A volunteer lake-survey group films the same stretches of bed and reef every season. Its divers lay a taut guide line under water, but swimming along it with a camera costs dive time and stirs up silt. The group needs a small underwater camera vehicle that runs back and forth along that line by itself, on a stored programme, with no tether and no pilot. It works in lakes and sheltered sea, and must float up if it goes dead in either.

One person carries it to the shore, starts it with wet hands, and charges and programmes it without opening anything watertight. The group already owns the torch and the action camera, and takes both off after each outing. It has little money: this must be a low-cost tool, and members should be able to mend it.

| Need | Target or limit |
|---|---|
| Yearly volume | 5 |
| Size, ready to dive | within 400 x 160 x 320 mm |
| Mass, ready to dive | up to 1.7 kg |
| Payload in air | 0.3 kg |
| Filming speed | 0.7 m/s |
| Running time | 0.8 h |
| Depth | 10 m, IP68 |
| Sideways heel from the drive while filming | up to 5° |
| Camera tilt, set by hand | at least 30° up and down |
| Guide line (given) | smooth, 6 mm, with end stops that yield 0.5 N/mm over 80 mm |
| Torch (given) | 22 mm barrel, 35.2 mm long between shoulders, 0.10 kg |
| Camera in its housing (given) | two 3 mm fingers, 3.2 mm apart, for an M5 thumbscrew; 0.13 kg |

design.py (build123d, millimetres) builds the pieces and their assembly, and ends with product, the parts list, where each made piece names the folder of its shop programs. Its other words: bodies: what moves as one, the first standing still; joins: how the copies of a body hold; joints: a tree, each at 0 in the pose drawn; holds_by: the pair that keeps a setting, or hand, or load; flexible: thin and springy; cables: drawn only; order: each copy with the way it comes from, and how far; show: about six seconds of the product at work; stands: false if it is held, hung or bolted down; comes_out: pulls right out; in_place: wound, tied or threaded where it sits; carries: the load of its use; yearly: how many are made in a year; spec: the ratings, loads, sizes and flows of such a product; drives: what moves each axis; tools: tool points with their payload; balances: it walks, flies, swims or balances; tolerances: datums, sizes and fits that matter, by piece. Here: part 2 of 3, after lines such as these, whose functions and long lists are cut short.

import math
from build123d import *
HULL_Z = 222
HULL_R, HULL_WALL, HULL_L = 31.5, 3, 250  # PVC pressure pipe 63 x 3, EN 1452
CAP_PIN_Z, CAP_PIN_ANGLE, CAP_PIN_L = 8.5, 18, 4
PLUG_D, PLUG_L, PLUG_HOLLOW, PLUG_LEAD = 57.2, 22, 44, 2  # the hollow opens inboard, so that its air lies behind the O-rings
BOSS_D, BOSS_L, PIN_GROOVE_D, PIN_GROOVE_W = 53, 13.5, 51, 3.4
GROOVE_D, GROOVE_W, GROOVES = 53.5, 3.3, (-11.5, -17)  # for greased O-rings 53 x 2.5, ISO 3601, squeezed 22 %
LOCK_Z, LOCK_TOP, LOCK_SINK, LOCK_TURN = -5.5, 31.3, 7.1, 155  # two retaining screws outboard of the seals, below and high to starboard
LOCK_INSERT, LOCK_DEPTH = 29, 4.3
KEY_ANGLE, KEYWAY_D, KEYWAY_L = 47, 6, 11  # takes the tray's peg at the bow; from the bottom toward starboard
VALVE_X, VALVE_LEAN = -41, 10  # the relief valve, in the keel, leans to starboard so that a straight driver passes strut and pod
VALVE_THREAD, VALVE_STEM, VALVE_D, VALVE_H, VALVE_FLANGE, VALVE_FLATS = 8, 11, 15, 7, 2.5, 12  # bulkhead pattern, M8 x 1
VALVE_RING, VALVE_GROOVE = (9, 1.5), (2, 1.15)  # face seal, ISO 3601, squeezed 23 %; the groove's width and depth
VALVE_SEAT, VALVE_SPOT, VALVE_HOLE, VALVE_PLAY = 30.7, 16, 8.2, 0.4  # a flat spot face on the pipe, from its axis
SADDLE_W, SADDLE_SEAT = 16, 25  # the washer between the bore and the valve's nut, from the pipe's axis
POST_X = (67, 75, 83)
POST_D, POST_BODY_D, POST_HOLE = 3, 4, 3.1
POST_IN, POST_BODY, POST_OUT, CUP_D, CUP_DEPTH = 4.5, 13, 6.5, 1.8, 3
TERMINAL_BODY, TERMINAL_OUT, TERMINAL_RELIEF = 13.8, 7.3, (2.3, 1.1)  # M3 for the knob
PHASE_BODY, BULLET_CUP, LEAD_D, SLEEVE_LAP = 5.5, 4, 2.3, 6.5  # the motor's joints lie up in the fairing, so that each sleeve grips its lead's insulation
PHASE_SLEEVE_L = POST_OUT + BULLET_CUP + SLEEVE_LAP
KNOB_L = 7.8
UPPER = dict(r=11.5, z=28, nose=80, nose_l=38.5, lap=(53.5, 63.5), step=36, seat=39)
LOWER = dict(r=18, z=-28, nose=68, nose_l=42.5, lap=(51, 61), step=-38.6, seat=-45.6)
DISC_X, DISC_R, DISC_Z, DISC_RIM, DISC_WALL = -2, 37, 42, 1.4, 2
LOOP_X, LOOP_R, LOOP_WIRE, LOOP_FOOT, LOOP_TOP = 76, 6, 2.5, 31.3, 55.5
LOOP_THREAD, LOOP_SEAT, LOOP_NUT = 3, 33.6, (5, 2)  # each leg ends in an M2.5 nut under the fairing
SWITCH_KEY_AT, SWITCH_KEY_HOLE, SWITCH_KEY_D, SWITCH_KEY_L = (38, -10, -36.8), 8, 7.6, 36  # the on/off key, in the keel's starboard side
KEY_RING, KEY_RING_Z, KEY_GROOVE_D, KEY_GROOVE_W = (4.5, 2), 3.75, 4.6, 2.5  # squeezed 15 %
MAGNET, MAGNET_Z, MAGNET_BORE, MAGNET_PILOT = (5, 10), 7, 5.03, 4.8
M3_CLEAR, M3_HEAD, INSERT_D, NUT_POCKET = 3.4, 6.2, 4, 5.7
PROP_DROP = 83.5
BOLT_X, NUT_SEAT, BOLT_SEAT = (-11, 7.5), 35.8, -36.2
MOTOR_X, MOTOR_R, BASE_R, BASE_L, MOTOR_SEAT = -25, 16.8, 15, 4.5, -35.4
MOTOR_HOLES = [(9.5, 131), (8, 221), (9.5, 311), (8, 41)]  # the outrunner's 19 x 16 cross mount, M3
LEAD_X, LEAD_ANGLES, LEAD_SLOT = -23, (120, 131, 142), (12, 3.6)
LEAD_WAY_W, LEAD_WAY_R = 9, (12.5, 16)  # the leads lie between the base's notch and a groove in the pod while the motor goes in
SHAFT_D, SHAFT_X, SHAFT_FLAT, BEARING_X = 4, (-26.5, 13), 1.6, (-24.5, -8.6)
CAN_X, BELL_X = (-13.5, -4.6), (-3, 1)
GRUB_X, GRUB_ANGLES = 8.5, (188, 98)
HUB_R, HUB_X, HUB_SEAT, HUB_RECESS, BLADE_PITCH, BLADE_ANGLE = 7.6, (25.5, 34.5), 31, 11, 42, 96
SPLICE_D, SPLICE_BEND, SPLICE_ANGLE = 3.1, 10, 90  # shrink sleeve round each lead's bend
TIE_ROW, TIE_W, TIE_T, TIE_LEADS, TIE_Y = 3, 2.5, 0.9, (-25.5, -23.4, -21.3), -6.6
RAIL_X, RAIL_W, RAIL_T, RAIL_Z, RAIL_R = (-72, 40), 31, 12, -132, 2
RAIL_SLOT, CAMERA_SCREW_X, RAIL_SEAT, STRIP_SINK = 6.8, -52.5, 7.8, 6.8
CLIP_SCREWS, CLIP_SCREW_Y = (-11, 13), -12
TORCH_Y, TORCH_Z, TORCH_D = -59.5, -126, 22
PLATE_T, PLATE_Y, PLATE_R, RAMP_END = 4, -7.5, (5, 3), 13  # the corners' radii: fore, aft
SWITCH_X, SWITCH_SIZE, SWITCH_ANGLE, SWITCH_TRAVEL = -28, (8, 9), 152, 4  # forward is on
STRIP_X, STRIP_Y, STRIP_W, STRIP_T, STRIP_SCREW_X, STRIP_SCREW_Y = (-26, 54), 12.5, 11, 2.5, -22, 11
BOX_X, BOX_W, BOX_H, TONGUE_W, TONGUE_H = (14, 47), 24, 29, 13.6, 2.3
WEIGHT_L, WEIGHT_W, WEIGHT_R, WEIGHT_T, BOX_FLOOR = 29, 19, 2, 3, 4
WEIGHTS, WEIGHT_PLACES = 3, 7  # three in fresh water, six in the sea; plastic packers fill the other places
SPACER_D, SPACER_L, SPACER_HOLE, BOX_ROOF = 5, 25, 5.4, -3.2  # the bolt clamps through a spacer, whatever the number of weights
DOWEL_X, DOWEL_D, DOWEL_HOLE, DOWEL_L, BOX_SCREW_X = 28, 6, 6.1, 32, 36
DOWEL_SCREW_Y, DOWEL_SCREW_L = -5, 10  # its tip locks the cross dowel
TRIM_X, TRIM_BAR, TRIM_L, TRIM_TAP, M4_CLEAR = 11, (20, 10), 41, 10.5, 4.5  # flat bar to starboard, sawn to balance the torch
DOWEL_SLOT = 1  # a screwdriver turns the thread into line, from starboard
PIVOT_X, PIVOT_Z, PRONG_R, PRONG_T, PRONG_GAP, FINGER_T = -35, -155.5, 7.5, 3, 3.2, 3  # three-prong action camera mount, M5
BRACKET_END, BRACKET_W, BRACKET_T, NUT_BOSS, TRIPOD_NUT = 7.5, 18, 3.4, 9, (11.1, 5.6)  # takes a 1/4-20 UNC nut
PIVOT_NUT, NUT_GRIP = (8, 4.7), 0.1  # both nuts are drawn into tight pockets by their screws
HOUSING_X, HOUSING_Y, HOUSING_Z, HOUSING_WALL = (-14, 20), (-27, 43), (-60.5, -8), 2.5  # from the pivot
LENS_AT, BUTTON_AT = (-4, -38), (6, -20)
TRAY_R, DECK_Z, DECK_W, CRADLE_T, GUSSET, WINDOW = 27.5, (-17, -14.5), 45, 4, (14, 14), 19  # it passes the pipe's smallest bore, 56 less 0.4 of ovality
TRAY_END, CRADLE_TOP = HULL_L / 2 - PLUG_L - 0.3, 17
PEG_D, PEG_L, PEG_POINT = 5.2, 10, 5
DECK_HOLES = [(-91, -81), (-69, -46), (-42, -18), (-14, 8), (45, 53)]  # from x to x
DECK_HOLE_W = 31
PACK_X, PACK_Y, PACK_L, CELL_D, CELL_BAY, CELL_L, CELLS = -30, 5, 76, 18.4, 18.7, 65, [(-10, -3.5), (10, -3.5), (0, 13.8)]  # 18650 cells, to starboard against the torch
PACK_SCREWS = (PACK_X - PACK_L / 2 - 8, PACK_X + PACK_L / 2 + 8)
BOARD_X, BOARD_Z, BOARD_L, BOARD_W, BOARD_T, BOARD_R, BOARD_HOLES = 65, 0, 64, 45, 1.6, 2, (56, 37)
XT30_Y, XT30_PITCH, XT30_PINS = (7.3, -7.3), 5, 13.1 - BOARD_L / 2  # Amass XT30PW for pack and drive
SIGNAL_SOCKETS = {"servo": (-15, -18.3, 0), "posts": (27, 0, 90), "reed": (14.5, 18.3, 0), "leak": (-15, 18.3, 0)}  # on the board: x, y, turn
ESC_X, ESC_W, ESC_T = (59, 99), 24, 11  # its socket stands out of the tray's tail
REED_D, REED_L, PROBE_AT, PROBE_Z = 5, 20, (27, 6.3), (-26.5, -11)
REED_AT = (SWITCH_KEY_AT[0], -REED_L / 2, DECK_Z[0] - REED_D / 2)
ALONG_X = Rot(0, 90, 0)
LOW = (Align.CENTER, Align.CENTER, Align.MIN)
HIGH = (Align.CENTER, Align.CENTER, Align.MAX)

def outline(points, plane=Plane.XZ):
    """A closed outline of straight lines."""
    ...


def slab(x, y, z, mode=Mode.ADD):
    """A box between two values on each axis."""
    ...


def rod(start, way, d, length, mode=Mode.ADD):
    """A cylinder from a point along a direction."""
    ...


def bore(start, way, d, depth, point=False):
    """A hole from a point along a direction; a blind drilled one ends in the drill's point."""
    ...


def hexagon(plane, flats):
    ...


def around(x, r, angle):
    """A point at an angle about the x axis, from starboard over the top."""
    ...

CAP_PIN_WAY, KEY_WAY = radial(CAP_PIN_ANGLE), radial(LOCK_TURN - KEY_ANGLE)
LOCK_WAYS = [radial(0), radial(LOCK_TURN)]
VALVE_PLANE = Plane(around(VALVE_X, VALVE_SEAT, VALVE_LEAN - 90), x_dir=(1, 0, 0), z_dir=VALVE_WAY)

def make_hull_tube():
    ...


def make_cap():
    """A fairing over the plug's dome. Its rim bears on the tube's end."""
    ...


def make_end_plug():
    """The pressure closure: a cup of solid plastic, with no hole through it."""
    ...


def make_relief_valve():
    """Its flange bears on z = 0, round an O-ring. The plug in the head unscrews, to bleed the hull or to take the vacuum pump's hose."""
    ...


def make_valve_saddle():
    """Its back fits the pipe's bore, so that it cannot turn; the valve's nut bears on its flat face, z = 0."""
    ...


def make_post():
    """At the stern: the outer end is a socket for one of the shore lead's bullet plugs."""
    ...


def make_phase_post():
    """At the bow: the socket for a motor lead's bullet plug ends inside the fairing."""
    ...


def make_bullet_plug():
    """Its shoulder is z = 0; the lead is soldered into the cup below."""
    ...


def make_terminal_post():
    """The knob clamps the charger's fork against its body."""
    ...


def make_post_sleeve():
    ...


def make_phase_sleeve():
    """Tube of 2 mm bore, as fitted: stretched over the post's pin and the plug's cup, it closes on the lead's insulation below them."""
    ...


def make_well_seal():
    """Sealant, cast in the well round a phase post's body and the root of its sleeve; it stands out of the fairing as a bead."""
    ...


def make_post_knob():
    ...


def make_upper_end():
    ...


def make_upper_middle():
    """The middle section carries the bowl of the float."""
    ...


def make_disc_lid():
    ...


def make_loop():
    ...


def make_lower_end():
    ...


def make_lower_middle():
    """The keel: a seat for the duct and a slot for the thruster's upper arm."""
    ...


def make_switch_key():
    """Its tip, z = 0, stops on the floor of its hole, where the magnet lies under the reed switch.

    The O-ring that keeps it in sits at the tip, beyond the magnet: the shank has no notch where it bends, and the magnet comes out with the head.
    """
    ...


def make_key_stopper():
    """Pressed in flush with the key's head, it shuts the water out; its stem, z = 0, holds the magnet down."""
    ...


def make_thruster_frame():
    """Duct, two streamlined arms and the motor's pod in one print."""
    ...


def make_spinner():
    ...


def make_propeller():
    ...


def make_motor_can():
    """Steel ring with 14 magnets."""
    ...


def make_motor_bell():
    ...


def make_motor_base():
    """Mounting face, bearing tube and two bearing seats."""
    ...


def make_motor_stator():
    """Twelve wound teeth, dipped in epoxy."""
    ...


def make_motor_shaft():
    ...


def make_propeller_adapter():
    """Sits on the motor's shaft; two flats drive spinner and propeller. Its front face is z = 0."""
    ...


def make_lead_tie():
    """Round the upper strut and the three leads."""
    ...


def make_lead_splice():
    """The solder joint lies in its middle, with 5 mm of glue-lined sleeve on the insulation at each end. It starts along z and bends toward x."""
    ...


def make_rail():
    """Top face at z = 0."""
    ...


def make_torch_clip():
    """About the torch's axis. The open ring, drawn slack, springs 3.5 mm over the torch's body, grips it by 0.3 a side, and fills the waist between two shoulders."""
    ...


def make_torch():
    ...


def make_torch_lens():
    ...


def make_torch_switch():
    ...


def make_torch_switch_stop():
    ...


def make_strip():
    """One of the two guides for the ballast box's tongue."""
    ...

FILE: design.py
def make_ballast_box():
    """Its shoulders are z = 0. The weights slide in from the front, and the spacer on the long bolt pins them."""
    floor = BOX_FLOOR - BOX_H
    with BuildPart() as box:
        slab(BOX_X, (-BOX_W / 2, BOX_W / 2), (-BOX_H, 0))
        chamfer(box.edges().filter_by(Axis.X).group_by(Axis.Z)[0] + box.edges().filter_by(Axis.Z).group_by(Axis.X)[-1], 1)
        slab(BOX_X, (-TONGUE_W / 2, TONGUE_W / 2), (0, TONGUE_H))
        slab((BOX_X[0], BOX_X[0] + WEIGHT_L + 1), (-WEIGHT_W / 2 - 0.3, WEIGHT_W / 2 + 0.3), (floor, BOX_ROOF), Mode.SUBTRACT)
        bore((DOWEL_X, 0, TONGUE_H), (0, 0, -1), M3_CLEAR, 2 * BOX_H)
        bore((DOWEL_X, 0, -BOX_H), (0, 0, 1), SPACER_HOLE, BOX_FLOOR)
        bore((DOWEL_X, 0, -BOX_H), (0, 0, 1), M3_HEAD, 1.2)
        bore((BOX_SCREW_X, 0, TONGUE_H), (0, 0, -1), INSERT_D, 5)
        bore((BOX_SCREW_X, 0, TONGUE_H), (0, 0, -1), M3_CLEAR, 8)
    return box.part


def make_ballast_weight():
    with BuildPart() as weight:
        with BuildSketch():
            with Locations((BOX_X[0] + 0.5 + WEIGHT_L / 2 - DOWEL_X, 0)):
                RectangleRounded(WEIGHT_L, WEIGHT_W, WEIGHT_R)
            Circle(SPACER_HOLE / 2, mode=Mode.SUBTRACT)
        extrude(amount=WEIGHT_T)
    return weight.part


def make_ballast_packer():
    """Takes the place of a weight, and weighs next to nothing in water."""
    return make_ballast_weight()


def make_trim_weight():
    """One end, z = 0, bears on the rail's side; the bolt runs through its length."""
    with BuildPart() as weight:
        Box(*TRIM_BAR, TRIM_L, align=LOW)
        Hole(M4_CLEAR / 2)
    return weight.part


def make_cross_dowel():
    with BuildPart() as dowel:
        Cylinder(DOWEL_D / 2, DOWEL_L)
        chamfer(dowel.edges().filter_by(GeomType.CIRCLE), 0.4)
        bore((-DOWEL_D, 0, 0), (1, 0, 0), 3, 2 * DOWEL_D)
        slab((-DOWEL_D, DOWEL_D), (-DOWEL_SLOT / 2, DOWEL_SLOT / 2), (DOWEL_L / 2 - DOWEL_SLOT, DOWEL_L / 2), Mode.SUBTRACT)
    return dowel.part


PRONG_OUT = 1.5 * PRONG_T + PRONG_GAP
BRACKET_TOP = RAIL_Z - RAIL_T - PIVOT_Z
TRIPOD_X = CAMERA_SCREW_X - PIVOT_X


def prong(y, thickness, root):
    """A round-nosed finger about the pivot, from y to y + thickness."""
    with BuildSketch(Plane.XZ.offset(-y)) as sketch:
        Circle(PRONG_R)
        with Locations((0, root / 2)):
            Rectangle(2 * PRONG_R, abs(root))
    extrude(sketch.sketch, thickness, dir=(0, 1, 0))


def make_camera_bracket():
    """About the camera's pivot."""
    with BuildPart() as bracket:
        slab((TRIPOD_X, BRACKET_END), (-BRACKET_W / 2, BRACKET_W / 2), (BRACKET_TOP - BRACKET_T, BRACKET_TOP))
        rod((TRIPOD_X, 0, BRACKET_TOP), (0, 0, -1), BRACKET_W, NUT_BOSS)
        neck = (BRACKET_TOP - NUT_BOSS, BRACKET_TOP)
        slab((TRIPOD_X, -PRONG_R - 1), (-BRACKET_W / 2, BRACKET_W / 2), neck)  # the boss runs on at full depth, and each prong grows out of it
        for y in (-PRONG_OUT, -PRONG_T / 2, PRONG_OUT - PRONG_T):
            prong(y, PRONG_T, BRACKET_TOP)
            slab((TRIPOD_X, 0), (y, y + PRONG_T), neck)
        rod((0, -PRONG_OUT, 0), (0, -1, 0), 13, PIVOT_NUT[1])  # the nut's boss leaves the root of its prong free to spring
        bore((0, -20, 0), (0, 1, 0), 5.4, 40)
        extrude(hexagon(Plane((0, -PRONG_OUT, 0), x_dir=(0, 0, 1), z_dir=(0, -1, 0)), PIVOT_NUT[0] - NUT_GRIP), 5, mode=Mode.SUBTRACT)
        bore((TRIPOD_X, 0, BRACKET_TOP), (0, 0, -1), RAIL_SLOT, NUT_BOSS)
        extrude(hexagon(Plane((TRIPOD_X, 0, BRACKET_TOP - BRACKET_T), x_dir=(0, 1, 0), z_dir=(0, 0, -1)), TRIPOD_NUT[0] - NUT_GRIP), NUT_BOSS, mode=Mode.SUBTRACT)
    return bracket.part


HOUSING_ROOM = [(a + HOUSING_WALL, b - HOUSING_WALL) for a, b in (HOUSING_X, HOUSING_Y, HOUSING_Z)]
DOOR_X = HOUSING_X[1] - 6


def make_camera_housing():
    """Hangs upside down from its two fingers."""
    with BuildPart() as housing:
        slab((HOUSING_X[0], DOOR_X), HOUSING_Y, HOUSING_Z)
        fillet(housing.edges().filter_by(Axis.X) + housing.edges().group_by(Axis.X)[0], 4)
        rod((HOUSING_X[0], *LENS_AT), (-1, 0, 0), 28, 7)
        rod((BUTTON_AT[0], HOUSING_Y[0] + 1, BUTTON_AT[1]), (0, -1, 0), 15, 4)
        bore((BUTTON_AT[0], HOUSING_Y[0], BUTTON_AT[1]), (0, -1, 0), 11, 4)
        slab((HOUSING_X[0] + 4, DOOR_X), (2, 30), (-HULL_Z - PIVOT_Z, HOUSING_Z[0] + 1))  # the latch
        slab((DOOR_X, HOUSING_X[1] + 2), (2, 30), (-HULL_Z - PIVOT_Z, HOUSING_Z[0]))
        slab((HOUSING_X[1], HOUSING_X[1] + 2), (2, 30), (HOUSING_Z[0], HOUSING_Z[0] + 8))
        bore((BUTTON_AT[0], HOUSING_Y[0], BUTTON_AT[1]), (0, 1, 0), 3, HOUSING_WALL)
        bore((BUTTON_AT[0], HOUSING_ROOM[1][0], BUTTON_AT[1]), (0, -1, 0), 6, 1)
        for side in (-1, 1):
            prong(side * (PRONG_T + PRONG_GAP) / 2 - FINGER_T / 2, FINGER_T, HOUSING_Z[1] - 1)
        bore((0, -20, 0), (0, 1, 0), 5.2, 40)
        slab((HOUSING_ROOM[0][0], DOOR_X), *HOUSING_ROOM[1:], Mode.SUBTRACT)
        bore((HOUSING_ROOM[0][0], *LENS_AT), (-1, 0, 0), 23, 7)
    return housing.part


def make_camera_door():
    with BuildPart() as door:
        slab((DOOR_X, HOUSING_X[1]), HOUSING_Y, HOUSING_Z)
        fillet(door.edges().filter_by(Axis.X) + door.edges().group_by(Axis.X)[-1], 4)
        slab((DOOR_X, HOUSING_ROOM[0][1]), *HOUSING_ROOM[1:], Mode.SUBTRACT)
    return door.part


def make_camera():
    front = HOUSING_ROOM[0][0]
    with BuildPart() as camera:
        slab(*HOUSING_ROOM)
        fillet(camera.edges(), 3)
        rod((front, *LENS_AT), (-1, 0, 0), 21, 6)
        bore((front - 6, *LENS_AT), (1, 0, 0), 14, 1)
    return camera.part


def make_camera_button():
    with BuildPart() as button:
        rod((BUTTON_AT[0], HOUSING_Y[0], BUTTON_AT[1]), (0, -1, 0), 8, 4.5)
        fillet(button.edges().sort_by(Axis.Y)[0], 1)
        rod((BUTTON_AT[0], HOUSING_Y[0], BUTTON_AT[1]), (0, 1, 0), 3, HOUSING_WALL)
        rod((BUTTON_AT[0], HOUSING_ROOM[1][0], BUTTON_AT[1]), (0, -1, 0), 5.6, 1)
    return button.part


def make_camera_screw():
    """Knurled knob on a 1/4-20 UNC tripod screw."""
    with BuildPart() as screw:
        with BuildSketch():
            Circle(10)
            with PolarLocations(10, 48):
                Rectangle(0.55, 0.55, rotation=45, mode=Mode.SUBTRACT)
        extrude(amount=6.5)
        bore((0, 0, 5.7), (0, 0, 1), 10, 1)
        rod((0, 0, 5.7), (0, 0, 1), 5, 0.6)
        rod((0, 0, 0), (0, 0, -1), 6.35, 22)
    return screw.part


def make_thumbscrew():
    with BuildPart() as screw:
        revolve(outline([(0, -20), (2.5, -20), (2.5, 0), (5, 0), (5, 4), (4, 6), (4, 37), (0, 37)]), Axis.Z)
        with BuildSketch(Plane.XY.offset(37)):
            Circle(11)
            with PolarLocations(14, 3):
                Circle(8, mode=Mode.SUBTRACT)
        extrude(amount=9)
    return screw.part


# ---------------------------------------------------------------- inside the hull

BOARD_SCREWS = [(BOARD_X + i * BOARD_HOLES[0] / 2, j * BOARD_HOLES[1] / 2) for i in (-1, 1) for j in (-1, 1)]
ESC_Z = DECK_Z[1] + ESC_T / 2
PACK_SEAT = DECK_Z[1] + 2


def make_tray():
    """A deck between two open cradles, whose cones seat in the plugs; the leads run under it. A pointed peg finds the bow plug's keyway."""
    cradle, seat = TRAY_END - CRADLE_T, PLUG_HOLLOW / 2 + PLUG_LEAD
    end = [(TRAY_END - 0.8, TRAY_R), (TRAY_END, TRAY_R - 0.8), (TRAY_END, seat), (TRAY_END + PLUG_LEAD, seat - PLUG_LEAD), (TRAY_END + PLUG_LEAD, 0)]
    peg = around(-TRAY_END - PEG_L + PEG_POINT, PLUG_HOLLOW / 2, KEY_ANGLE - 90)
    with BuildPart() as tray:
        revolve(outline(end + [(-x, r) for x, r in reversed(end)], Plane.XY), Axis.X)
        slab((-cradle, cradle), (-HULL_R, HULL_R), (DECK_Z[1], HULL_R), Mode.SUBTRACT)
        slab((-HULL_L, HULL_L), (-WINDOW, WINDOW), (DECK_Z[1], HULL_R), Mode.SUBTRACT)
        slab((-HULL_L, HULL_L), (-HULL_R, HULL_R), (CRADLE_TOP, HULL_R), Mode.SUBTRACT)
        for side in (-1, 1):
            slab((-cradle, cradle), (side * DECK_W / 2, side * HULL_R), DECK_Z, Mode.SUBTRACT)
            gusset = [(side * cradle, DECK_Z[1]), (side * (cradle - GUSSET[0]), DECK_Z[1]), (side * cradle, DECK_Z[1] + GUSSET[1])]
            for edge in (-1, 1):
                extrude(outline(gusset, Plane.XZ.offset(edge * WINDOW)), DECK_W / 2 - WINDOW, dir=(0, -edge, 0))
        rod(peg, (1, 0, 0), PEG_D, PEG_L)
        for at, d in ((peg, PEG_D), (Vector(peg.X - PEG_POINT, peg.Y, DECK_Z[0] + 0.6), 1.6)):
            with BuildSketch(Plane(at, x_dir=(0, 0, -1), z_dir=(1, 0, 0))):
                Circle(d / 2)
        loft()
        slab((-HULL_L, HULL_L), (-HULL_R, HULL_R), (-HULL_R, DECK_Z[0]), Mode.SUBTRACT)
        with BuildSketch(Plane.XY.offset(DECK_Z[0])):
            for start, stop in DECK_HOLES:
                with Locations(((start + stop) / 2, 0)):
                    RectangleRounded(stop - start, DECK_HOLE_W, 3)
        extrude(amount=DECK_Z[1] - DECK_Z[0], mode=Mode.SUBTRACT)
        for x, y in BOARD_SCREWS:
            rod((x, y, DECK_Z[1]), (0, 0, 1), 8, BOARD_Z - DECK_Z[1])
            bore((x, y, BOARD_Z), (0, 0, -1), INSERT_D, 7)
        for x in PACK_SCREWS:
            rod((x, PACK_Y, DECK_Z[1]), (0, 0, 1), 9, PACK_SEAT - DECK_Z[1])
            bore((x, PACK_Y, PACK_SEAT), (0, 0, -1), INSERT_D, 5)
        for side in (-1, 1):
            slab((ESC_X[0] + 4, ESC_X[1] - 14), (side * (ESC_W / 2 + 0.2), side * (ESC_W / 2 + 1.8)), (DECK_Z[1], DECK_Z[1] + 3))
        slab((PROBE_AT[0] - 4.1, PROBE_AT[0] + 4.1), (PROBE_AT[1] - 0.9, PROBE_AT[1] + 0.9), DECK_Z, Mode.SUBTRACT)
    return tray.part


def make_cell_holder():
    """Two end plates with leaf contacts, a spine with three clips, and two fixing lugs."""
    end, r = PACK_L / 2, CELLS[0][1] - DECK_Z[1]
    with BuildPart() as holder:
        with BuildSketch(Plane.YZ):
            Polygon(*CELLS, align=None)
            offset(amount=r)
        extrude(amount=end, both=True)
        slab((3 - end, end - 3), (-HULL_R, HULL_R), (-HULL_R, HULL_R), Mode.SUBTRACT)
        rod((-end, 0, sum(z for y, z in CELLS) / 3), (1, 0, 0), 4, PACK_L)
        with BuildSketch(Plane.YZ):
            with Locations(*CELLS):
                Circle(CELL_BAY / 2 + 1.1)
            for cell, turn in zip(CELLS, (90, -90, 0)):
                with Locations(cell):
                    Circle(CELL_BAY / 2, mode=Mode.SUBTRACT)
                    Rectangle(CELL_D - 1, CELL_D, rotation=turn, align=(Align.CENTER, Align.MIN), mode=Mode.SUBTRACT)
        extrude(amount=10, both=True)
        for side in (-1, 1):
            for y, z in CELLS:
                rod((side * CELL_L / 2, y, z), (side, 0, 0), 6, 3)
            slab((side * (end - 1), side * (end + 12)), (-5, 5), (PACK_SEAT, PACK_SEAT + 2))
        for x in PACK_SCREWS:
            bore((x - PACK_X, 0, PACK_SEAT), (0, 0, 1), M3_CLEAR, 2)
    return holder.part


def make_cell():
    with BuildPart() as cell:
        Cylinder(CELL_D / 2, CELL_L - 1.2, align=LOW)
        Cylinder(3.3, CELL_L, align=LOW)
    return cell.part


def make_protection_board():
    with BuildPart() as board:
        Cylinder(14, 1.2, align=LOW)
        with Locations((0, 0, 1.2)):
            with GridLocations(12, 7, 2, 2):
                Box(5, 5, 1.6, align=LOW)
    return board.part


def make_control_board():
    with BuildPart() as board:
        with BuildSketch():
            RectangleRounded(BOARD_L, BOARD_W, BOARD_R)
            with GridLocations(*BOARD_HOLES, 2, 2):
                Circle(1.6, mode=Mode.SUBTRACT)
            with Locations(*[(XT30_PINS, y) for y in XT30_Y]):
                with GridLocations(0, XT30_PITCH, 1, 2):
                    Circle(0.95, mode=Mode.SUBTRACT)
        extrude(amount=BOARD_T)
    return board.part


def make_speed_controller():
    """With an MR30 socket on its aft end."""
    with BuildPart() as esc:
        slab(ESC_X, (-ESC_W / 2, ESC_W / 2), (-ESC_T / 2, ESC_T / 2))
        fillet(esc.edges().filter_by(Axis.X), 1.5)
        with Locations((sum(ESC_X) / 2, 0, ESC_T / 2)):
            with GridLocations(0, 3, 1, 6):
                Box(26, 1.5, 3, align=HIGH, mode=Mode.SUBTRACT)
        slab((ESC_X[1], ESC_X[1] + 6), (-6.8, 6.8), (-3.3, 3.3))
        extrude(keyed(Plane.YZ.offset(ESC_X[1]), 11.4, 4.4), 6, mode=Mode.SUBTRACT)
    return esc.part


def keyed(plane, w, h):
    """A plug's nose: two corners are cut, so that it goes in one way only."""
    with BuildSketch(plane) as sketch:
        Rectangle(w, h)
        chamfer(sketch.vertices().group_by(Axis.X)[-1], h / 4)
    return sketch.sketch


def plug(w, h, nose, grip):
    """The nose points to -z; the leads leave at z = grip."""
    with BuildPart() as part:
        extrude(keyed(Plane.XY, w + 0.04, h + 0.04), -nose)
        Box(w + 1, h + 1, grip, align=LOW)
    return part.part


def socket(w, h, nose, length):
    """Its mouth is z = 0."""
    with BuildPart() as part:
        Box(w + 1.6, h + 1.6, length, align=HIGH)
        extrude(keyed(Plane.XY, w, h), -nose, mode=Mode.SUBTRACT)
    return part.part


def make_phase_plug():
    return plug(11.4, 4.4, 6, 5)


def make_power_plug():
    return plug(8.6, 3.6, 7, 8)


def make_power_socket():
    return socket(8.6, 3.6, 7, 15)


def make_three_pin_plug():
    return plug(8.3, 4.2, 5, 2.5)


def make_three_pin_socket():
    return socket(8.3, 4.2, 5, 7)


def make_two_pin_plug():
    return plug(5.8, 4.2, 5, 2.5)


def make_two_pin_socket():
    return socket(5.8, 4.2, 5, 7)


def make_reed_switch():
    with BuildPart() as reed:
        rod((0, 0, 0), (0, 1, 0), REED_D, REED_L)
        slab((-REED_D / 2, REED_D / 2), (0, REED_L), (0, REED_D / 2))
    return reed.part


def make_leak_probe():
    with BuildPart() as probe:
        slab((-4, 4), (-0.8, 0.8), PROBE_Z)
    return probe.part


# ---------------------------------------------------------------- standard parts

def screw(length, head, height, dome=0.0, key=None, d=3):
    """With a hexagon socket for the key, or else a cross recess."""
    with BuildPart() as part:
        Cylinder(head / 2, height, align=LOW)
        if dome:
            fillet(part.edges().sort_by(Axis.Z)[-1], dome)
        Cylinder(d / 2, length, align=HIGH)
        if key:
            extrude(hexagon(Plane.XY.offset(height), key), -height * 0.6, mode=Mode.SUBTRACT)
        else:
            with Locations((0, 0, height)):
                for turn in (0, 90):
                    Box(3, 0.7, 1.5, rotation=(0, 0, turn), align=HIGH, mode=Mode.SUBTRACT)
    return part.part


def sunk_screw(length):
    with BuildPart() as part:
        revolve(outline([(0, 0), (3.35, 0), (1.5, -1.85), (1.5, -length), (0, -length)]), Axis.Z)
        extrude(hexagon(Plane.XY, 2), -1.2, mode=Mode.SUBTRACT)
    return part.part


def ring(inside, outside, height, align=LOW):
    with BuildPart() as part:
        Cylinder(outside / 2, height, align=align)
        Hole(inside / 2)
    return part.part


def nut(d, flats, height, collar=0.0):
    with BuildPart() as part:
        extrude(hexagon(Plane.XY, flats), height)
        Cylinder(flats / 2 - 0.2, height + collar, align=LOW)
        Hole(d / 2)
    return part.part


def set_screw(length):
    with BuildPart() as part:
        Cylinder(1.5, length, align=HIGH)
        extrude(hexagon(Plane.XY, 1.5), -2, mode=Mode.SUBTRACT)
    return part.part


def make_o_ring():
    with BuildPart() as part:
        Torus(27.75, 1.25)
    return part.part


def make_shaft_clip():
    with BuildPart() as part:
        Cylinder(3.5, 0.6, align=LOW)
        Hole(1.6)
        slab((0, 4), (-1.3, 1.3), (0, 1), Mode.SUBTRACT)
    return part.part


def make_upper_lap_screw():
    return screw(6, 5.7, 1.65, dome=1.3, key=2)


def make_pan_screw():
    return screw(12, 5.6, 2.4, dome=1.2)


def make_motor_screw():
    return screw(14, 5.6, 2.4, dome=1.2)


def make_short_screw():
    return screw(6, 5.6, 2.4, dome=1.2)


def make_box_screw():
    return screw(16, 5.6, 2.4, dome=1.2)


def make_keel_bolt():
    return screw(16, 5.5, 3, key=2.5)


def make_rail_bolt():
    return screw(25, 5.5, 3, key=2.5)


def make_ballast_bolt():
    return screw(40, 5.5, 3, key=2.5)


def make_plug_screw():
    return sunk_screw(6)


def make_strip_screw():
    return sunk_screw(20)


def make_cap_pin():
    return set_screw(CAP_PIN_L)


def make_set_screw():
    return set_screw(4)


def make_dowel_screw():
    return screw(DOWEL_SCREW_L, 5.6, 2.4, dome=1.2)


def make_trim_bolt():
    return screw(50, 7, 4, key=3, d=4)


def make_loop_nut():
    return nut(LOOP_WIRE, *LOOP_NUT)


def make_key_magnet():
    with BuildPart() as part:
        Cylinder(MAGNET[0] / 2, MAGNET[1], align=LOW)
    return part.part


def make_key_ring():
    with BuildPart() as part:
        Torus(sum(KEY_RING) / 2, KEY_RING[1] / 2)
    return part.part


def make_valve_ring():
    with BuildPart() as part:
        Torus(sum(VALVE_RING) / 2, VALVE_RING[1] / 2)
    return part.part


def make_valve_nut():
    return nut(VALVE_THREAD, 13, 4)


def make_insert():
    return ring(3, 4, 4, HIGH)


def make_ballast_spacer():
    return ring(3.2, SPACER_D, SPACER_L, HIGH)


def make_washer():
    return ring(3.2, 7, 0.5)


def make_propeller_washer():
    return ring(4.3, 9, 0.8)


def make_bearing_inner_ring():
    return ring(4, 5.6, 4)


def make_bearing_outer_ring():
    return ring(5.7, 9, 4)


def make_lock_nut():
    return nut(3, 5.5, 2.4, 1.6)


def make_propeller_nut():
    return nut(4, 7, 3.2, 1.8)


def make_pivot_nut():
    return nut(5, *PIVOT_NUT)


def make_tripod_nut():
    return nut(6.35, *TRIPOD_NUT)


# ---------------------------------------------------------------- places

HULL = Pos(0, 0, HULL_Z)
ENDS = [HULL * Rot(0, 0, 180), HULL]  # bow, stern
MOUTHS = [end * Pos(HULL_L / 2, 0, 0) * ALONG_X for end in ENDS]
PLUGS = [MOUTHS[0] * Rot(0, 0, -LOCK_TURN), MOUTHS[1]]
KEY = HULL * Location(Plane(SWITCH_KEY_AT, z_dir=(0, 1, 0)))
VALVE = HULL * Location(VALVE_PLANE)
POSTS = [end * Pos(x, 0, -HULL_R) for end in ENDS for x in POST_X]
THRUSTER = HULL * Pos(0, 0, -PROP_DROP)
RAIL = HULL * Pos(0, 0, RAIL_Z)
BOX = RAIL * Pos(0, 0, -RAIL_T - STRIP_T)
TORCH = HULL * Pos(0, TORCH_Y, TORCH_Z)
PIVOT = HULL * Pos(PIVOT_X, 0, PIVOT_Z)

BOARD = HULL * Pos(BOARD_X, 0, BOARD_Z)
DOWN = Rot(180, 0, 0)
XT30_Z, XT30_X = BOARD_Z + BOARD_T + 2.6, BOARD_X - BOARD_L / 2
XT30 = [HULL * Location(Plane((XT30_X, y, XT30_Z), x_dir=(0, 1, 0), z_dir=(-1, 0, 0))) for y in XT30_Y]
JST = {name: BOARD * Pos(x, y, BOARD_T + 7) * Rot(0, 0, turn) for name, (x, y, turn) in SIGNAL_SOCKETS.items()}
PHASE_PLUG = HULL * Location(Plane((ESC_X[1] + 6, 0, ESC_Z), x_dir=(0, 1, 0), z_dir=(1, 0, 0)))
PROTECTION = (PACK_X + PACK_L / 2, PACK_Y, 4)
SPLICES = [Plane(at, z_dir=way, x_dir=Vector(way).cross(Vector(toward)).cross(Vector(way))) for at, way, toward in (  # red, white, black
    ((-26.5, -8.2, -49.8), (-0.4, -0.5, 1), (-1, -0.2, 0)), ((-24.7, -11, -46), (-0.5, -0.9, 1), (-1, -0.2, 0.2)), ((-22.6, -13.9, -42.9), (-0.5, -1, 1), (-1, -0.1, 0.2)))]


def facing(at, way):
    return Location(Plane(at, z_dir=way))


if __name__ == "__main__":
    assembly = Compound(children=[
        HULL * make_hull_tube(),  # Hull tube-1
        *[m * make_cap() for m in MOUTHS],  # Cap
        *[m * make_end_plug() for m in PLUGS],  # End plug
        *[m * Pos(0, 0, z) * make_o_ring() for m in MOUTHS for z in GROOVES],  # O-ring
        *[m * facing(CAP_PIN_WAY * (PIN_GROOVE_D / 2 + CAP_PIN_L) + (0, 0, CAP_PIN_Z), CAP_PIN_WAY) * make_cap_pin() for m in MOUTHS],  # Cap pin
        *[m * facing(way * LOCK_TOP + (0, 0, LOCK_Z), way) * make_plug_screw() for m in PLUGS for way in LOCK_WAYS],  # Plug screw
        VALVE * make_relief_valve(),  # Relief valve-1
        VALVE * Pos(0, 0, VALVE_GROOVE[1] / 2) * make_valve_ring(),  # Valve ring-1
        VALVE * Pos(0, 0, SADDLE_SEAT - VALVE_SEAT) * make_valve_saddle(),  # Valve saddle-1
        VALVE * Pos(0, 0, SADDLE_SEAT - VALVE_SEAT) * DOWN * make_valve_nut(),  # Valve nut-1
        *[p * make_phase_post() for p in POSTS[:3]],  # Phase post
        *[p * make_post() for p in POSTS[3:5]],  # Post
        POSTS[5] * make_terminal_post(),  # Terminal post-1
        *[p * Pos(0, 0, -POST_BODY) * make_post_sleeve() for p in POSTS[3:5]],  # Post sleeve
        *[p * Pos(0, 0, -PHASE_BODY - POST_OUT) * make_bullet_plug() for p in POSTS[:3]],  # Bullet plug
        *[p * Pos(0, 0, -PHASE_BODY) * make_phase_sleeve() for p in POSTS[:3]],  # Phase sleeve
        *[p * make_well_seal() for p in POSTS[:3]],  # Well seal
        POSTS[5] * Pos(0, 0, -TERMINAL_BODY) * make_post_knob(),  # Post knob-1
        *[end * make_upper_end() for end in ENDS],  # Upper end
        *[end * Pos(LOOP_X, 0, LOOP_FOOT) * make_loop() for end in ENDS],  # Loop
        *[end * Pos(LOOP_X, y, LOOP_SEAT) * DOWN * make_loop_nut() for end in ENDS for y in (-LOOP_R, LOOP_R)],  # Loop nut
        HULL * make_upper_middle(),  # Upper middle-1
        HULL * Pos(DISC_X, 0, DISC_Z) * make_disc_lid(),  # Disc lid-1
        *[end * make_lower_end() for end in ENDS],  # Lower end
        HULL * make_lower_middle(),  # Lower middle-1
        KEY * make_switch_key(),  # Switch key-1
        KEY * Pos(0, 0, MAGNET_Z) * make_key_magnet(),  # Key magnet-1
        KEY * Pos(0, 0, MAGNET_Z + MAGNET[1]) * make_key_stopper(),  # Key stopper-1
        KEY * Pos(0, 0, KEY_RING_Z) * make_key_ring(),  # Key ring-1
        *[end * Pos(sum(UPPER["lap"]) / 2, 0, UPPER["step"]) * make_insert() for end in ENDS],  # Insert
        *[end * Pos(sum(LOWER["lap"]) / 2, 0, LOWER["step"]) * DOWN * make_insert() for end in ENDS],  # Insert
        *[end * Pos(sum(UPPER["lap"]) / 2, 0, UPPER["seat"]) * make_upper_lap_screw() for end in ENDS],  # Upper lap screw
        *[end * Pos(sum(LOWER["lap"]) / 2, 0, LOWER["seat"]) * DOWN * make_pan_screw() for end in ENDS],  # Pan screw
        THRUSTER * make_thruster_frame(),  # Thruster frame-1
        *[HULL * Pos(x, 0, BOLT_SEAT) * make_keel_bolt() for x in BOLT_X],  # Keel bolt
        *[THRUSTER * turn * Pos(x, 0, -NUT_SEAT) * Rot(0, 0, 90) * make_lock_nut() for turn in (DOWN, Rot()) for x in BOLT_X],  # Lock nut
        THRUSTER * make_motor_base(),  # Motor base-1
        THRUSTER * make_motor_stator(),  # Motor stator-1
        THRUSTER * make_motor_can(),  # Motor can-1
        THRUSTER * make_motor_bell(),  # Motor bell-1
        THRUSTER * make_motor_shaft(),  # Motor shaft-1
        *[THRUSTER * Pos(x, 0, 0) * ALONG_X * make_bearing_outer_ring() for x in BEARING_X],  # Bearing outer ring
        *[THRUSTER * Pos(x, 0, 0) * ALONG_X * make_bearing_inner_ring() for x in BEARING_X],  # Bearing inner ring
        THRUSTER * Pos(BEARING_X[0] - 0.6, 0, 0) * ALONG_X * make_shaft_clip(),  # Shaft clip-1
        *[THRUSTER * facing(around(MOTOR_SEAT, r, angle), (-1, 0, 0)) * make_motor_screw() for r, angle in MOTOR_HOLES],  # Motor screw
        THRUSTER * Location(Plane((BELL_X[1], 0, 0), x_dir=around(0, 1, GRUB_ANGLES[0] - 90), z_dir=(1, 0, 0))) * make_propeller_adapter(),  # Propeller adapter-1
        *[THRUSTER * facing(around(GRUB_X, r + 4, angle), around(0, 1, angle)) * make_set_screw() for r, angle in zip((SHAFT_FLAT, SHAFT_D / 2), GRUB_ANGLES)],  # Set screw
        THRUSTER * make_spinner(),  # Spinner-1
        THRUSTER * make_propeller(),  # Propeller-1
        THRUSTER * Pos(HUB_SEAT, 0, 0) * ALONG_X * make_propeller_washer(),  # Propeller washer-1
        THRUSTER * Pos(HUB_SEAT + 0.8, 0, 0) * ALONG_X * make_propeller_nut(),  # Propeller nut-1
        THRUSTER * make_lead_tie(),  # Lead tie-1
        *[HULL * Location(splice) * make_lead_splice() for splice in SPLICES],  # Lead splice
        RAIL * make_rail(),  # Rail-1
        *[RAIL * Pos(x, 0, -RAIL_SEAT) * DOWN * make_rail_bolt() for x in BOLT_X],  # Rail bolt
        TORCH * make_torch_clip(),  # Torch clip-1
        *[RAIL * Pos(x, CLIP_SCREW_Y, PLATE_T) * make_washer() for x in CLIP_SCREWS],  # Washer
        *[RAIL * Pos(x, CLIP_SCREW_Y, PLATE_T + 0.5) * make_pan_screw() for x in CLIP_SCREWS],  # Pan screw
        TORCH * make_torch(),  # Torch-1
        TORCH * make_torch_lens(),  # Torch lens-1
        TORCH * make_torch_switch(),  # Torch switch-1
        TORCH * make_torch_switch_stop(),  # Torch switch stop-1
        BOX * DOWN * make_strip(),  # Strip-1
        RAIL * Pos(0, 0, -RAIL_T) * make_strip(),  # Strip-2
        *[RAIL * Pos(STRIP_SCREW_X, side * STRIP_SCREW_Y, -0.05) * make_strip_screw() for side in (-1, 1)],  # Strip screw
        *[BOX * Pos(STRIP_SCREW_X, side * STRIP_SCREW_Y, 0) * DOWN * make_lock_nut() for side in (-1, 1)],  # Lock nut
        BOX * make_ballast_box(),  # Ballast box-1
        *[BOX * Pos(DOWEL_X, 0, BOX_FLOOR - BOX_H + k * WEIGHT_T) * make_ballast_weight() for k in range(WEIGHTS)],  # Ballast weight
        *[BOX * Pos(DOWEL_X, 0, BOX_FLOOR - BOX_H + k * WEIGHT_T) * make_ballast_packer() for k in range(WEIGHTS, WEIGHT_PLACES)],  # Ballast packer
        BOX * Pos(BOX_SCREW_X, 0, TONGUE_H) * make_insert(),  # Insert-5
        RAIL * Pos(BOX_SCREW_X, 0, 0) * make_box_screw(),  # Box screw-1
        RAIL * Location(Plane((DOWEL_X, 0, -RAIL_T / 2), x_dir=(0, 0, 1), z_dir=(0, 1, 0))) * make_cross_dowel(),  # Cross dowel-1
        RAIL * facing((DOWEL_X + DOWEL_D / 2 + DOWEL_SCREW_L, DOWEL_SCREW_Y, -RAIL_T / 2), (1, 0, 0)) * make_dowel_screw(),  # Dowel screw-1
        RAIL * Location(Plane((TRIM_X, RAIL_W / 2, -RAIL_T / 2), x_dir=(1, 0, 0), z_dir=(0, 1, 0))) * make_trim_weight(),  # Trim weight-1
        RAIL * facing((TRIM_X, RAIL_W / 2 + TRIM_L, -RAIL_T / 2), (0, 1, 0)) * make_trim_bolt(),  # Trim bolt-1
        BOX * Pos(DOWEL_X, 0, BOX_ROOF) * make_ballast_spacer(),  # Ballast spacer-1
        BOX * Pos(DOWEL_X, 0, BOX_ROOF - SPACER_L) * DOWN * make_ballast_bolt(),  # Ballast bolt-1
        RAIL * Pos(CAMERA_SCREW_X, 0, 0) * make_camera_screw(),  # Camera screw-1
        PIVOT * make_camera_bracket(),  # Camera bracket-1
        PIVOT * Pos(TRIPOD_X, 0, BRACKET_TOP - BRACKET_T) * DOWN * Rot(0, 0, 90) * make_tripod_nut(),  # Tripod nut-1
        PIVOT * Location(Plane((0, -PRONG_OUT, 0), x_dir=(0, 0, 1), z_dir=(0, -1, 0))) * make_pivot_nut(),  # Pivot nut-1
        PIVOT * facing((0, PRONG_OUT, 0), (0, 1, 0)) * make_thumbscrew(),  # Thumbscrew-1
        PIVOT * make_camera_housing(),  # Camera housing-1
        PIVOT * make_camera_door(),  # Camera door-1
        PIVOT * make_camera(),  # Camera-1
        PIVOT * make_camera_button(),  # Camera button-1
        HULL * make_tray(),  # Tray-1
        *[HULL * Pos(x, PACK_Y, PACK_SEAT) * make_insert() for x in PACK_SCREWS],  # Insert
        *[HULL * Pos(x, y, BOARD_Z) * make_insert() for x, y in BOARD_SCREWS],  # Insert
        *[m * facing(way * LOCK_INSERT + (0, 0, LOCK_Z), way) * make_insert() for m in PLUGS for way in LOCK_WAYS],  # Insert
        HULL * Pos(PACK_X, PACK_Y, 0) * make_cell_holder(),  # Cell holder-1
        *[HULL * facing((PACK_X - way * CELL_L / 2, PACK_Y + y, z), (way, 0, 0)) * make_cell() for (y, z), way in zip(CELLS, (1, 1, -1))],  # Cell
        HULL * Pos(PROTECTION) * ALONG_X * make_protection_board(),  # Protection board-1
        *[HULL * Pos(x, PACK_Y, PACK_SEAT + 2) * make_short_screw() for x in PACK_SCREWS],  # Short screw
        HULL * Pos(0, 0, ESC_Z) * make_speed_controller(),  # Speed controller-1
        PHASE_PLUG * make_phase_plug(),  # Phase plug-1
        BOARD * make_control_board(),  # Control board-1
        *[HULL * Pos(x, y, BOARD_Z + BOARD_T) * make_short_screw() for x, y in BOARD_SCREWS],  # Short screw
        *[place * make_power_socket() for place in XT30],  # Power socket
        *[place * make_power_plug() for place in XT30],  # Power plug
        *[JST[name] * make_three_pin_socket() for name in ("servo", "posts")],  # Three-pin socket
        *[JST[name] * make_three_pin_plug() for name in ("servo", "posts")],  # Three-pin plug
        *[JST[name] * make_two_pin_socket() for name in ("reed", "leak")],  # Two-pin socket
        *[JST[name] * make_two_pin_plug() for name in ("reed", "leak")],  # Two-pin plug
        HULL * Pos(REED_AT) * make_reed_switch(),  # Reed switch-1
        HULL * Pos(*PROBE_AT, 0) * make_leak_probe(),  # Leak probe-1
    ])


# ---------------------------------------------------------------- product

YELLOW, BLACK = "#f5d428 plastic", "black plastic"
MOTOR = "brushless outrunner motor 34 mm, 650 rpm/V, 11.1 V 15 A, epoxy-coated stator for flooded running"
TORCH_UNIT = "LED dive torch 3.7 V 5 W with its own protected cell and a magnetic slide switch"
CAMERA_UNIT = "action camera with its own cell, in its dive housing"
UP, AFT, FORE, UNDER, PORT, STARBOARD = [0, 0, 1], [1, 0, 0], [-1, 0, 0], [0, 0, -1], [0, -1, 0], [0, 1, 0]


def made(name, material, finish, **more):
    return {name: {"folder": name.lower().replace(" ", "_"), "material": material, "finish": finish, **more}}


def steel(name, grade="stainless steel 316"):
    return {"bought": name, "material": grade, "finish": "stainless steel"}


def copies(name, *numbers):
    return [f"{name}-{n}" for n in numbers]


def put(names, way, travel=20):
    return {"put": [names] if isinstance(names, str) else names, "from": list(way), "travel": travel}


def cable(d, colour, *points):
    """Points from the hull's axis, each with its direction."""
    return {"d": d, "finish": f"{colour} silicone", "through": [["hull", list(Vector(p) + (0, 0, HULL_Z)), list(way)] for p, way in points]}


def end_of(place, x, z):
    """Where a lead leaves a plug."""
    return tuple((HULL.inverse() * place * Pos(x, 0, z)).position)


def lock_ways(n):
    """The ways out of a plug's two screws."""
    return [(PLUGS[n - 1] * Pos(way)).position - PLUGS[n - 1].position for way in LOCK_WAYS]


def in_splice(k, share):
    """Place and direction of a lead at a share of its splice's length."""
    angle = math.radians(share * SPLICE_ANGLE)
    plane = SPLICES[k]
    return plane.from_local_coords((SPLICE_BEND * (1 - math.cos(angle)), 0, SPLICE_BEND * math.sin(angle))), plane.z_dir * math.cos(angle) + plane.x_dir * math.sin(angle)


def motor_lead(k, colour):
    out = around(0, 1, LEAD_ANGLES[1])
    root = around(LEAD_X, LEAD_WAY_R[0], LEAD_ANGLES[1]) + around(0, 2.4 * (k - 1), LEAD_ANGLES[1] + 90)
    return cable(1.8, colour, (root - (0, 0, PROP_DROP), out), (root + out * 4.5 - (0, 0, PROP_DROP), (0, out.Y * 0.6, 1)), ((TIE_LEADS[k], TIE_Y, -55), UP), in_splice(k, 0), in_splice(k, 0.5))


def sleeved_lead(k, *points):
    return cable(LEAD_D, "black", in_splice(k, 0.5), in_splice(k, 1), *points,
                 *[((-POST_X[2 - k], 0, -HULL_R - PHASE_BODY - down), UP) for down in (PHASE_SLEEVE_L, POST_OUT + 1)])


def phase_lead(k, colour):
    """It passes the valve's nut to port. Its service loop lies in the stern plug."""
    lane, y = (3.5, 0, -3.5)[k], (5.7, 3, -3.5)[k]
    return cable(2.3, colour, ((-POST_X[k], 0, POST_IN - HULL_R), UP), ((8 - POST_X[k], -2.5, -19), (1, -0.45, 0)), ((VALVE_X - 2, lane - 10.5, -20), AFT), ((20, lane, -23.5), AFT), ((32, lane, -23.8), AFT),
                 ((56, y, -24), AFT), ((84, y, -24), AFT), ((103, lane, -19), AFT), ((126, lane, -18.5), AFT), ((139, lane, -4), UP), ((129, lane, 8), FORE), ((119, lane, -1), UNDER),
                 (end_of(PHASE_PLUG, lane, 5), FORE))


def post_lead(k, colour):
    """Its service loop lies in the stern plug."""
    lane = -6.3 - 1.4 * (2 - k)
    return cable(1.2, colour, ((POST_X[k], 0, POST_IN - HULL_R), UP), ((POST_X[k] + 4.5, -4, -20.5 + 0.7 * (1 - k)), (1, -0.9 + 0.25 * (2 - k), 0)), ((96, lane, -18.5), AFT),
                 ((124, lane, -17.5), AFT), ((139, lane, -1), UP), ((124, lane, 16), FORE), ((99, 2.5 * (k - 1), 17), FORE), (end_of(JST["posts"], 2.5 * (k - 1), 2.5), UNDER))


def pack_lead(k, colour):
    pin = XT30_PITCH * (k - 0.5)
    return cable(2.3, colour, ((PROTECTION[0] + 1.2, XT30_Y[0] + pin, XT30_Z + 10), AFT), (end_of(XT30[0], pin, 8), AFT))


def drive_lead(k, colour):
    pin = XT30_PITCH * (k - 0.5)
    y = XT30_Y[1] + pin
    return cable(2.3, colour, (end_of(XT30[1], pin, 8), FORE), ((XT30_X - 15.3, y, XT30_Z - 7.3), UNDER), ((XT30_X - 8, y, XT30_Z - 14.6), AFT), ((ESC_X[0], y, XT30_Z - 14.6), AFT))


def servo_lead(k, colour):
    o = 5 * k - 2.5
    return cable(1, colour, ((ESC_X[0], -5 - o / 2, -6), FORE), ((50 + o, -14, -6), PORT), ((50 + o, -24.3, 1), UP), ((50 + o, -22.5, 12), (0, 0.3, 1)), ((50 + o, -20.3, 14.5), STARBOARD),
                 (end_of(JST["servo"], o, 2.5), UNDER))


def reed_lead(k, colour):
    o = 2.5 * k - 1.25
    x = end_of(JST["reed"], o, 0)[0]
    return cable(1, colour, ((REED_AT[0] + o * 0.6, REED_L / 2, REED_AT[2]), STARBOARD), ((43, 13.8 - o * 0.6, -19.3), AFT), ((49 + o * 0.6, 13.3, -15), UP), ((60, 20.5, -7 - o * 0.6), (1, 0.4, 0.2)),
                 ((x, 24.3, 2), UP), ((x, 22.5, 12), (0, -0.3, 1)), ((x, 20.3, 14.5), PORT), (end_of(JST["reed"], o, 2.5), UNDER))


def leak_lead(k, colour):
    o = 2.5 * k - 1.25
    return cable(1, colour, ((PROBE_AT[0] - o, PROBE_AT[1], PROBE_Z[1]), UP), ((27 - o, 12, -4.5), (0, 1, 0.4)), ((28 - o, 17, 3), UP), ((35, 17.5 + o * 0.5, 14.5), (1, 0, 0.5)), ((45, 17.5 + o * 0.5, 16 + o * 0.5), AFT),
                 (end_of(JST["leak"], o, 2.5), UNDER))


ALL_POSTS = [*copies("Phase post", 1, 2, 3), *copies("Post", 1, 2), "Terminal post-1"]
ROTOR = ["Motor can-1", "Motor bell-1", "Motor shaft-1", *copies("Bearing inner ring", 1, 2), "Shaft clip-1"]
CAMERA = ["Camera housing-1", "Camera door-1", "Camera-1", "Camera button-1"]

product = {
    "name": "Line-running underwater camera vehicle",
    "yearly": 5,
    "balances": True,
    "stands": False,
    "pieces": {
        **made("Hull tube", "PVC", "white plastic"),
        **made("End plug", "ABS", "grey plastic"),
        **made("Post", "brass C360", "brass"),
        **made("Phase post", "brass C360", "brass"),
        **made("Terminal post", "brass C360", "brass", threads=[{"male": True, "d": POST_D, "pitch": 0.5, "from": [0, 0, -TERMINAL_BODY - TERMINAL_RELIEF[1]], "to": [0, 0, -TERMINAL_BODY - TERMINAL_OUT]}]),
        **made("Post knob", "acetal (POM)", "#d9a85f plastic", threads=[{"male": False, "d": POST_D, "pitch": 0.5, "from": [0, 0, 0], "to": [0, 0, -KNOB_L]}]),
        **made("Loop", "stainless steel 316", "stainless steel",
               threads=[{"male": True, "d": LOOP_WIRE, "pitch": 0.45, "from": [0, y, 0], "to": [0, y, LOOP_THREAD]} for y in (-LOOP_R, LOOP_R)]),
        **made("Propeller adapter", "stainless steel 303", "stainless steel"),
        **made("Cross dowel", "stainless steel 303", "stainless steel"),
        **made("Ballast weight", "stainless steel 316", "stainless steel"),
        **made("Trim weight", "stainless steel 316", "black paint"),
        **made("Rail", "acetal (POM)", BLACK),
        **made("Ballast box", "PETG", BLACK),
        **made("Ballast packer", "PETG", BLACK),
        **made("Camera bracket", "PETG", BLACK),
        **made("Switch key", "acetal (POM)", BLACK),
        **made("Key stopper", "acetal (POM)", BLACK),
        **made("Control board", "FR4", "green"),
        **{k: v for name in ("Cap", "Upper end", "Upper middle", "Disc lid", "Lower end", "Lower middle", "Thruster frame", "Spinner", "Propeller", "Torch clip", "Strip", "Tray", "Valve saddle")
           for k, v in made(name, "PETG", YELLOW).items()},
        "Motor base": {"bought": MOTOR, "material": "aluminium", "finish": "aluminium", "grams": 11,
                       "threads": [{"male": False, "d": 3, "pitch": 0.5, "from": list(around(MOTOR_X, r, a)), "to": list(around(MOTOR_X + BASE_L, r, a))} for r, a in MOTOR_HOLES]},
        "Motor stator": {"bought": MOTOR, "material": "copper", "finish": "copper", "grams": 25},
        "Motor can": {"bought": MOTOR, "material": "steel", "finish": "chrome", "grams": 14},
        "Motor bell": {"bought": MOTOR, "material": "aluminium", "finish": "#3f8f5f paint", "grams": 5},
        "Motor shaft": {"bought": MOTOR, "material": "stainless steel", "finish": "stainless steel", "grams": 4},
        "Bearing outer ring": steel("BEARING 684", "stainless steel 420"),
        "Bearing inner ring": steel("BEARING 684", "stainless steel 420"),
        "Shaft clip": steel("DIN6799 3.2", "stainless spring steel 301"),
        "Torch": {"bought": TORCH_UNIT, "material": "aluminium", "finish": "black paint", "grams": 98},
        "Torch lens": {"bought": TORCH_UNIT, "material": "glass", "finish": "white", "grams": 4},
        "Torch switch": {"bought": TORCH_UNIT, "material": "aluminium", "finish": "aluminium", "grams": 1},
        "Torch switch stop": {"bought": TORCH_UNIT, "material": "aluminium", "finish": "aluminium", "grams": 0.1},
        "Camera housing": {"bought": CAMERA_UNIT, "material": "PC", "finish": "clear", "grams": 42},
        "Camera door": {"bought": CAMERA_UNIT, "material": "PC", "finish": "clear", "grams": 13},
        "Camera": {"bought": CAMERA_UNIT, "material": "ABS", "finish": BLACK, "grams": 70},
        "Camera button": {"bought": CAMERA_UNIT, "material": "stainless steel", "finish": "stainless steel", "grams": 2},
        "Camera screw": {"bought": "tripod screw 1/4-20 x 22 with knurled knob", "material": "stainless steel", "finish": BLACK, "grams": 9,
                         "threads": [{"male": True, "d": 6.35, "pitch": 1.27, "from": [0, 0, 0], "to": [0, 0, -22]}]},
        "Tripod nut": {**steel("nut 1/4-20 UNC"), "grams": 3, "threads": [{"male": False, "d": 6.35, "pitch": 1.27, "from": [0, 0, 0], "to": [0, 0, TRIPOD_NUT[1]]}]},
        "Thumbscrew": {"bought": "action camera thumbscrew M5", "material": "stainless steel", "finish": BLACK, "grams": 10,
                       "threads": [{"male": True, "d": 5, "pitch": 0.8, "from": [0, 0, -8], "to": [0, 0, -20]}]},
        "Cell": {"bought": "CELL 18650", "grams": 46},  # the high-drain kind, 3 Ah 20 A
        "Cell holder": {"bought": "holder for 3 x 18650 in series with leaf contacts and balance taps, 11.1 V 20 A", "material": "ABS", "finish": BLACK, "grams": 16},
        "Protection board": {"bought": "3S lithium protection and balancing board 11.1 V 20 A with thermistor", "material": "FR4", "finish": "blue plastic", "grams": 4},
        "Speed controller": {"bought": "reversible sensorless brushless speed controller 11.1 V 20 A with heat sink and MR30 socket", "material": "aluminium", "finish": "red paint", "grams": 20},
        "Reed switch": {"bought": "cased reed switch, normally open, 10 to 15 AT, 30 V 0.5 A", "material": "ABS", "finish": BLACK, "grams": 1},
        "Leak probe": {"bought": "water leak probe 5 V", "material": "FR4", "finish": "red plastic", "grams": 0.5},
        "Relief valve": {"bought": "anodised bulkhead pressure relief valve M8 x 1, opens at 0.35 bar, 4 mm bore, with a screw plug for bleeding and vacuum tests", "material": "aluminium", "finish": "black paint", "grams": 4,
                         "threads": [{"male": True, "d": VALVE_THREAD, "pitch": 1, "from": [0, 0, 0], "to": [0, 0, -VALVE_STEM]}]},
        "Bullet plug": {"bought": "gold-plated sprung bullet plug 2 mm 20 A", "material": "brass", "finish": "brass", "grams": 0.3},
        "Phase plug": {"bought": "MR30 plug 15 A", "material": "PA6", "finish": YELLOW, "grams": 1.5},
        "Power plug": {"bought": "XT30 plug 15 A", "material": "PA6", "finish": YELLOW, "grams": 1},
        "Power socket": {"bought": "XT30PW board socket 15 A", "material": "PA6", "finish": YELLOW, "grams": 1.5},
        "Three-pin plug": {"bought": "JST XH plug, 3 pins", "material": "PA6", "finish": "white plastic", "grams": 0.3},
        "Three-pin socket": {"bought": "JST XH board socket, 3 pins", "material": "PA6", "finish": "white plastic", "grams": 0.3},
        "Two-pin plug": {"bought": "JST XH plug, 2 pins", "material": "PA6", "finish": "white plastic", "grams": 0.2},
        "Two-pin socket": {"bought": "JST XH board socket, 2 pins", "material": "PA6", "finish": "white plastic", "grams": 0.2},
        "Post sleeve": {"bought": "silicone tube 2 x 4", "material": "silicone", "finish": "#b9ad94 plastic", "grams": 0.1},
        "Phase sleeve": {"bought": "silicone tube 2 x 4", "material": "silicone", "finish": "#b9ad94 plastic", "grams": 0.2},
        "Well seal": {"bought": "clear MS-polymer marine sealant", "material": "rubber", "finish": "#b9ad94 plastic", "grams": 0.1},
        "Lead splice": {"bought": "solder splice in glue-lined shrink sleeve 15 A", "material": "rubber", "finish": "black rubber", "grams": 0.1},
        "Lead tie": {"bought": "cable tie 2.5 x 100", "material": "PA6", "finish": BLACK, "grams": 0.3, "flexible": True},
        "O-ring": {"bought": "ORING 53x2.5", "material": "rubber NBR"},
        "Key ring": {"bought": "ORING 4.5x2", "material": "rubber NBR"},
        "Valve ring": {"bought": "ORING 9x1.5", "material": "rubber NBR"},
        "Key magnet": {"bought": "MAGNET 5x10"},  # neodymium N42
        "Insert": {"bought": "INSERT M3x4"},
        "Upper lap screw": steel("ISO7380 M3x6"),
        "Pan screw": steel("ISO7045 M3x12"),
        "Motor screw": steel("ISO7045 M3x14"),
        "Short screw": steel("ISO7045 M3x6"),
        "Box screw": steel("ISO7045 M3x16"),
        "Keel bolt": steel("ISO4762 M3x16"),
        "Rail bolt": steel("ISO4762 M3x25"),
        "Ballast bolt": steel("ISO4762 M3x40"),
        "Trim bolt": steel("ISO4762 M4x50"),
        "Dowel screw": steel("ISO7045 M3x10"),
        "Plug screw": steel("ISO10642 M3x6"),
        "Strip screw": steel("ISO10642 M3x20"),
        "Cap pin": {**steel("headless thread-forming screw M3 x 4 with hexagon socket"), "grams": 0.2,
                    "threads": [{"male": True, "d": 3, "pitch": -0.5, "from": [0, 0, 0], "to": [0, 0, -CAP_PIN_L]}]},
        "Set screw": steel("ISO4026 M3x4"),
        "Loop nut": steel("ISO4032 M2.5"),
        "Ballast spacer": steel("spacer sleeve 3.2 x 5 x 25"),
        "Washer": steel("ISO7089 M3"),
        "Propeller washer": steel("ISO7089 M4"),
        "Lock nut": steel("ISO10511 M3"),
        "Propeller nut": steel("ISO10511 M4"),
        "Pivot nut": steel("ISO4032 M5"),
        "Valve nut": steel("ISO4035 M8x1"),
    },
    "bodies": {
        "hull": [],
        "propeller": [*ROTOR, "Propeller adapter-1", *copies("Set screw", 1, 2), "Spinner-1", "Propeller-1", "Propeller washer-1", "Propeller nut-1"],
        "camera": CAMERA,
        "torch switch": ["Torch switch-1"],
        "key": ["Switch key-1", "Key magnet-1", "Key stopper-1", "Key ring-1"],
    },
    "joints": [
        {"name": "propeller", "type": "hinge", "on": "hull", "moves": "propeller", "at": [0, 0, HULL_Z - PROP_DROP], "axis": FORE},
        {"name": "camera tilt", "type": "hinge", "on": "hull", "moves": "camera", "at": [PIVOT_X, 0, HULL_Z + PIVOT_Z], "axis": [0, 1, 0], "range": [-43, 39],
         "holds_by": ["Camera bracket-1", "Camera housing-1"]},
        {"name": "torch switch", "type": "slide", "on": "hull", "moves": "torch switch", "at": [SWITCH_X, TORCH_Y, HULL_Z + TORCH_Z], "axis": AFT, "range": [0, SWITCH_TRAVEL]},
        {"name": "key", "type": "slide", "on": "hull", "moves": "key", "at": list(KEY.position), "axis": STARBOARD, "range": [0, SWITCH_KEY_L], "comes_out": True,
         "holds_by": ["Key ring-1", "Lower middle-1"]},
    ],
    # Direct drive: 650 rpm/V is 0.0147 N m/A, so 7 A gives 0.1 N m and 14 A 0.2 N m. At 4,000 rpm the propeller takes about 0.09 N m and pushes 12 N; flat out, 25 N.
    # Filming at 0.7 m/s needs only 3 N, at 2,400 rpm and 0.025 N m.
    "drives": [{"joint": "propeller", "by": ["Motor stator-1", "Motor can-1"], "rated": 0.1, "peak": 0.2, "speed": 24000}],
    "tools": [{"on": "Rail-1", "at": [CAMERA_SCREW_X, 0, HULL_Z + RAIL_Z - RAIL_T], "payload_kg": 0.3}],
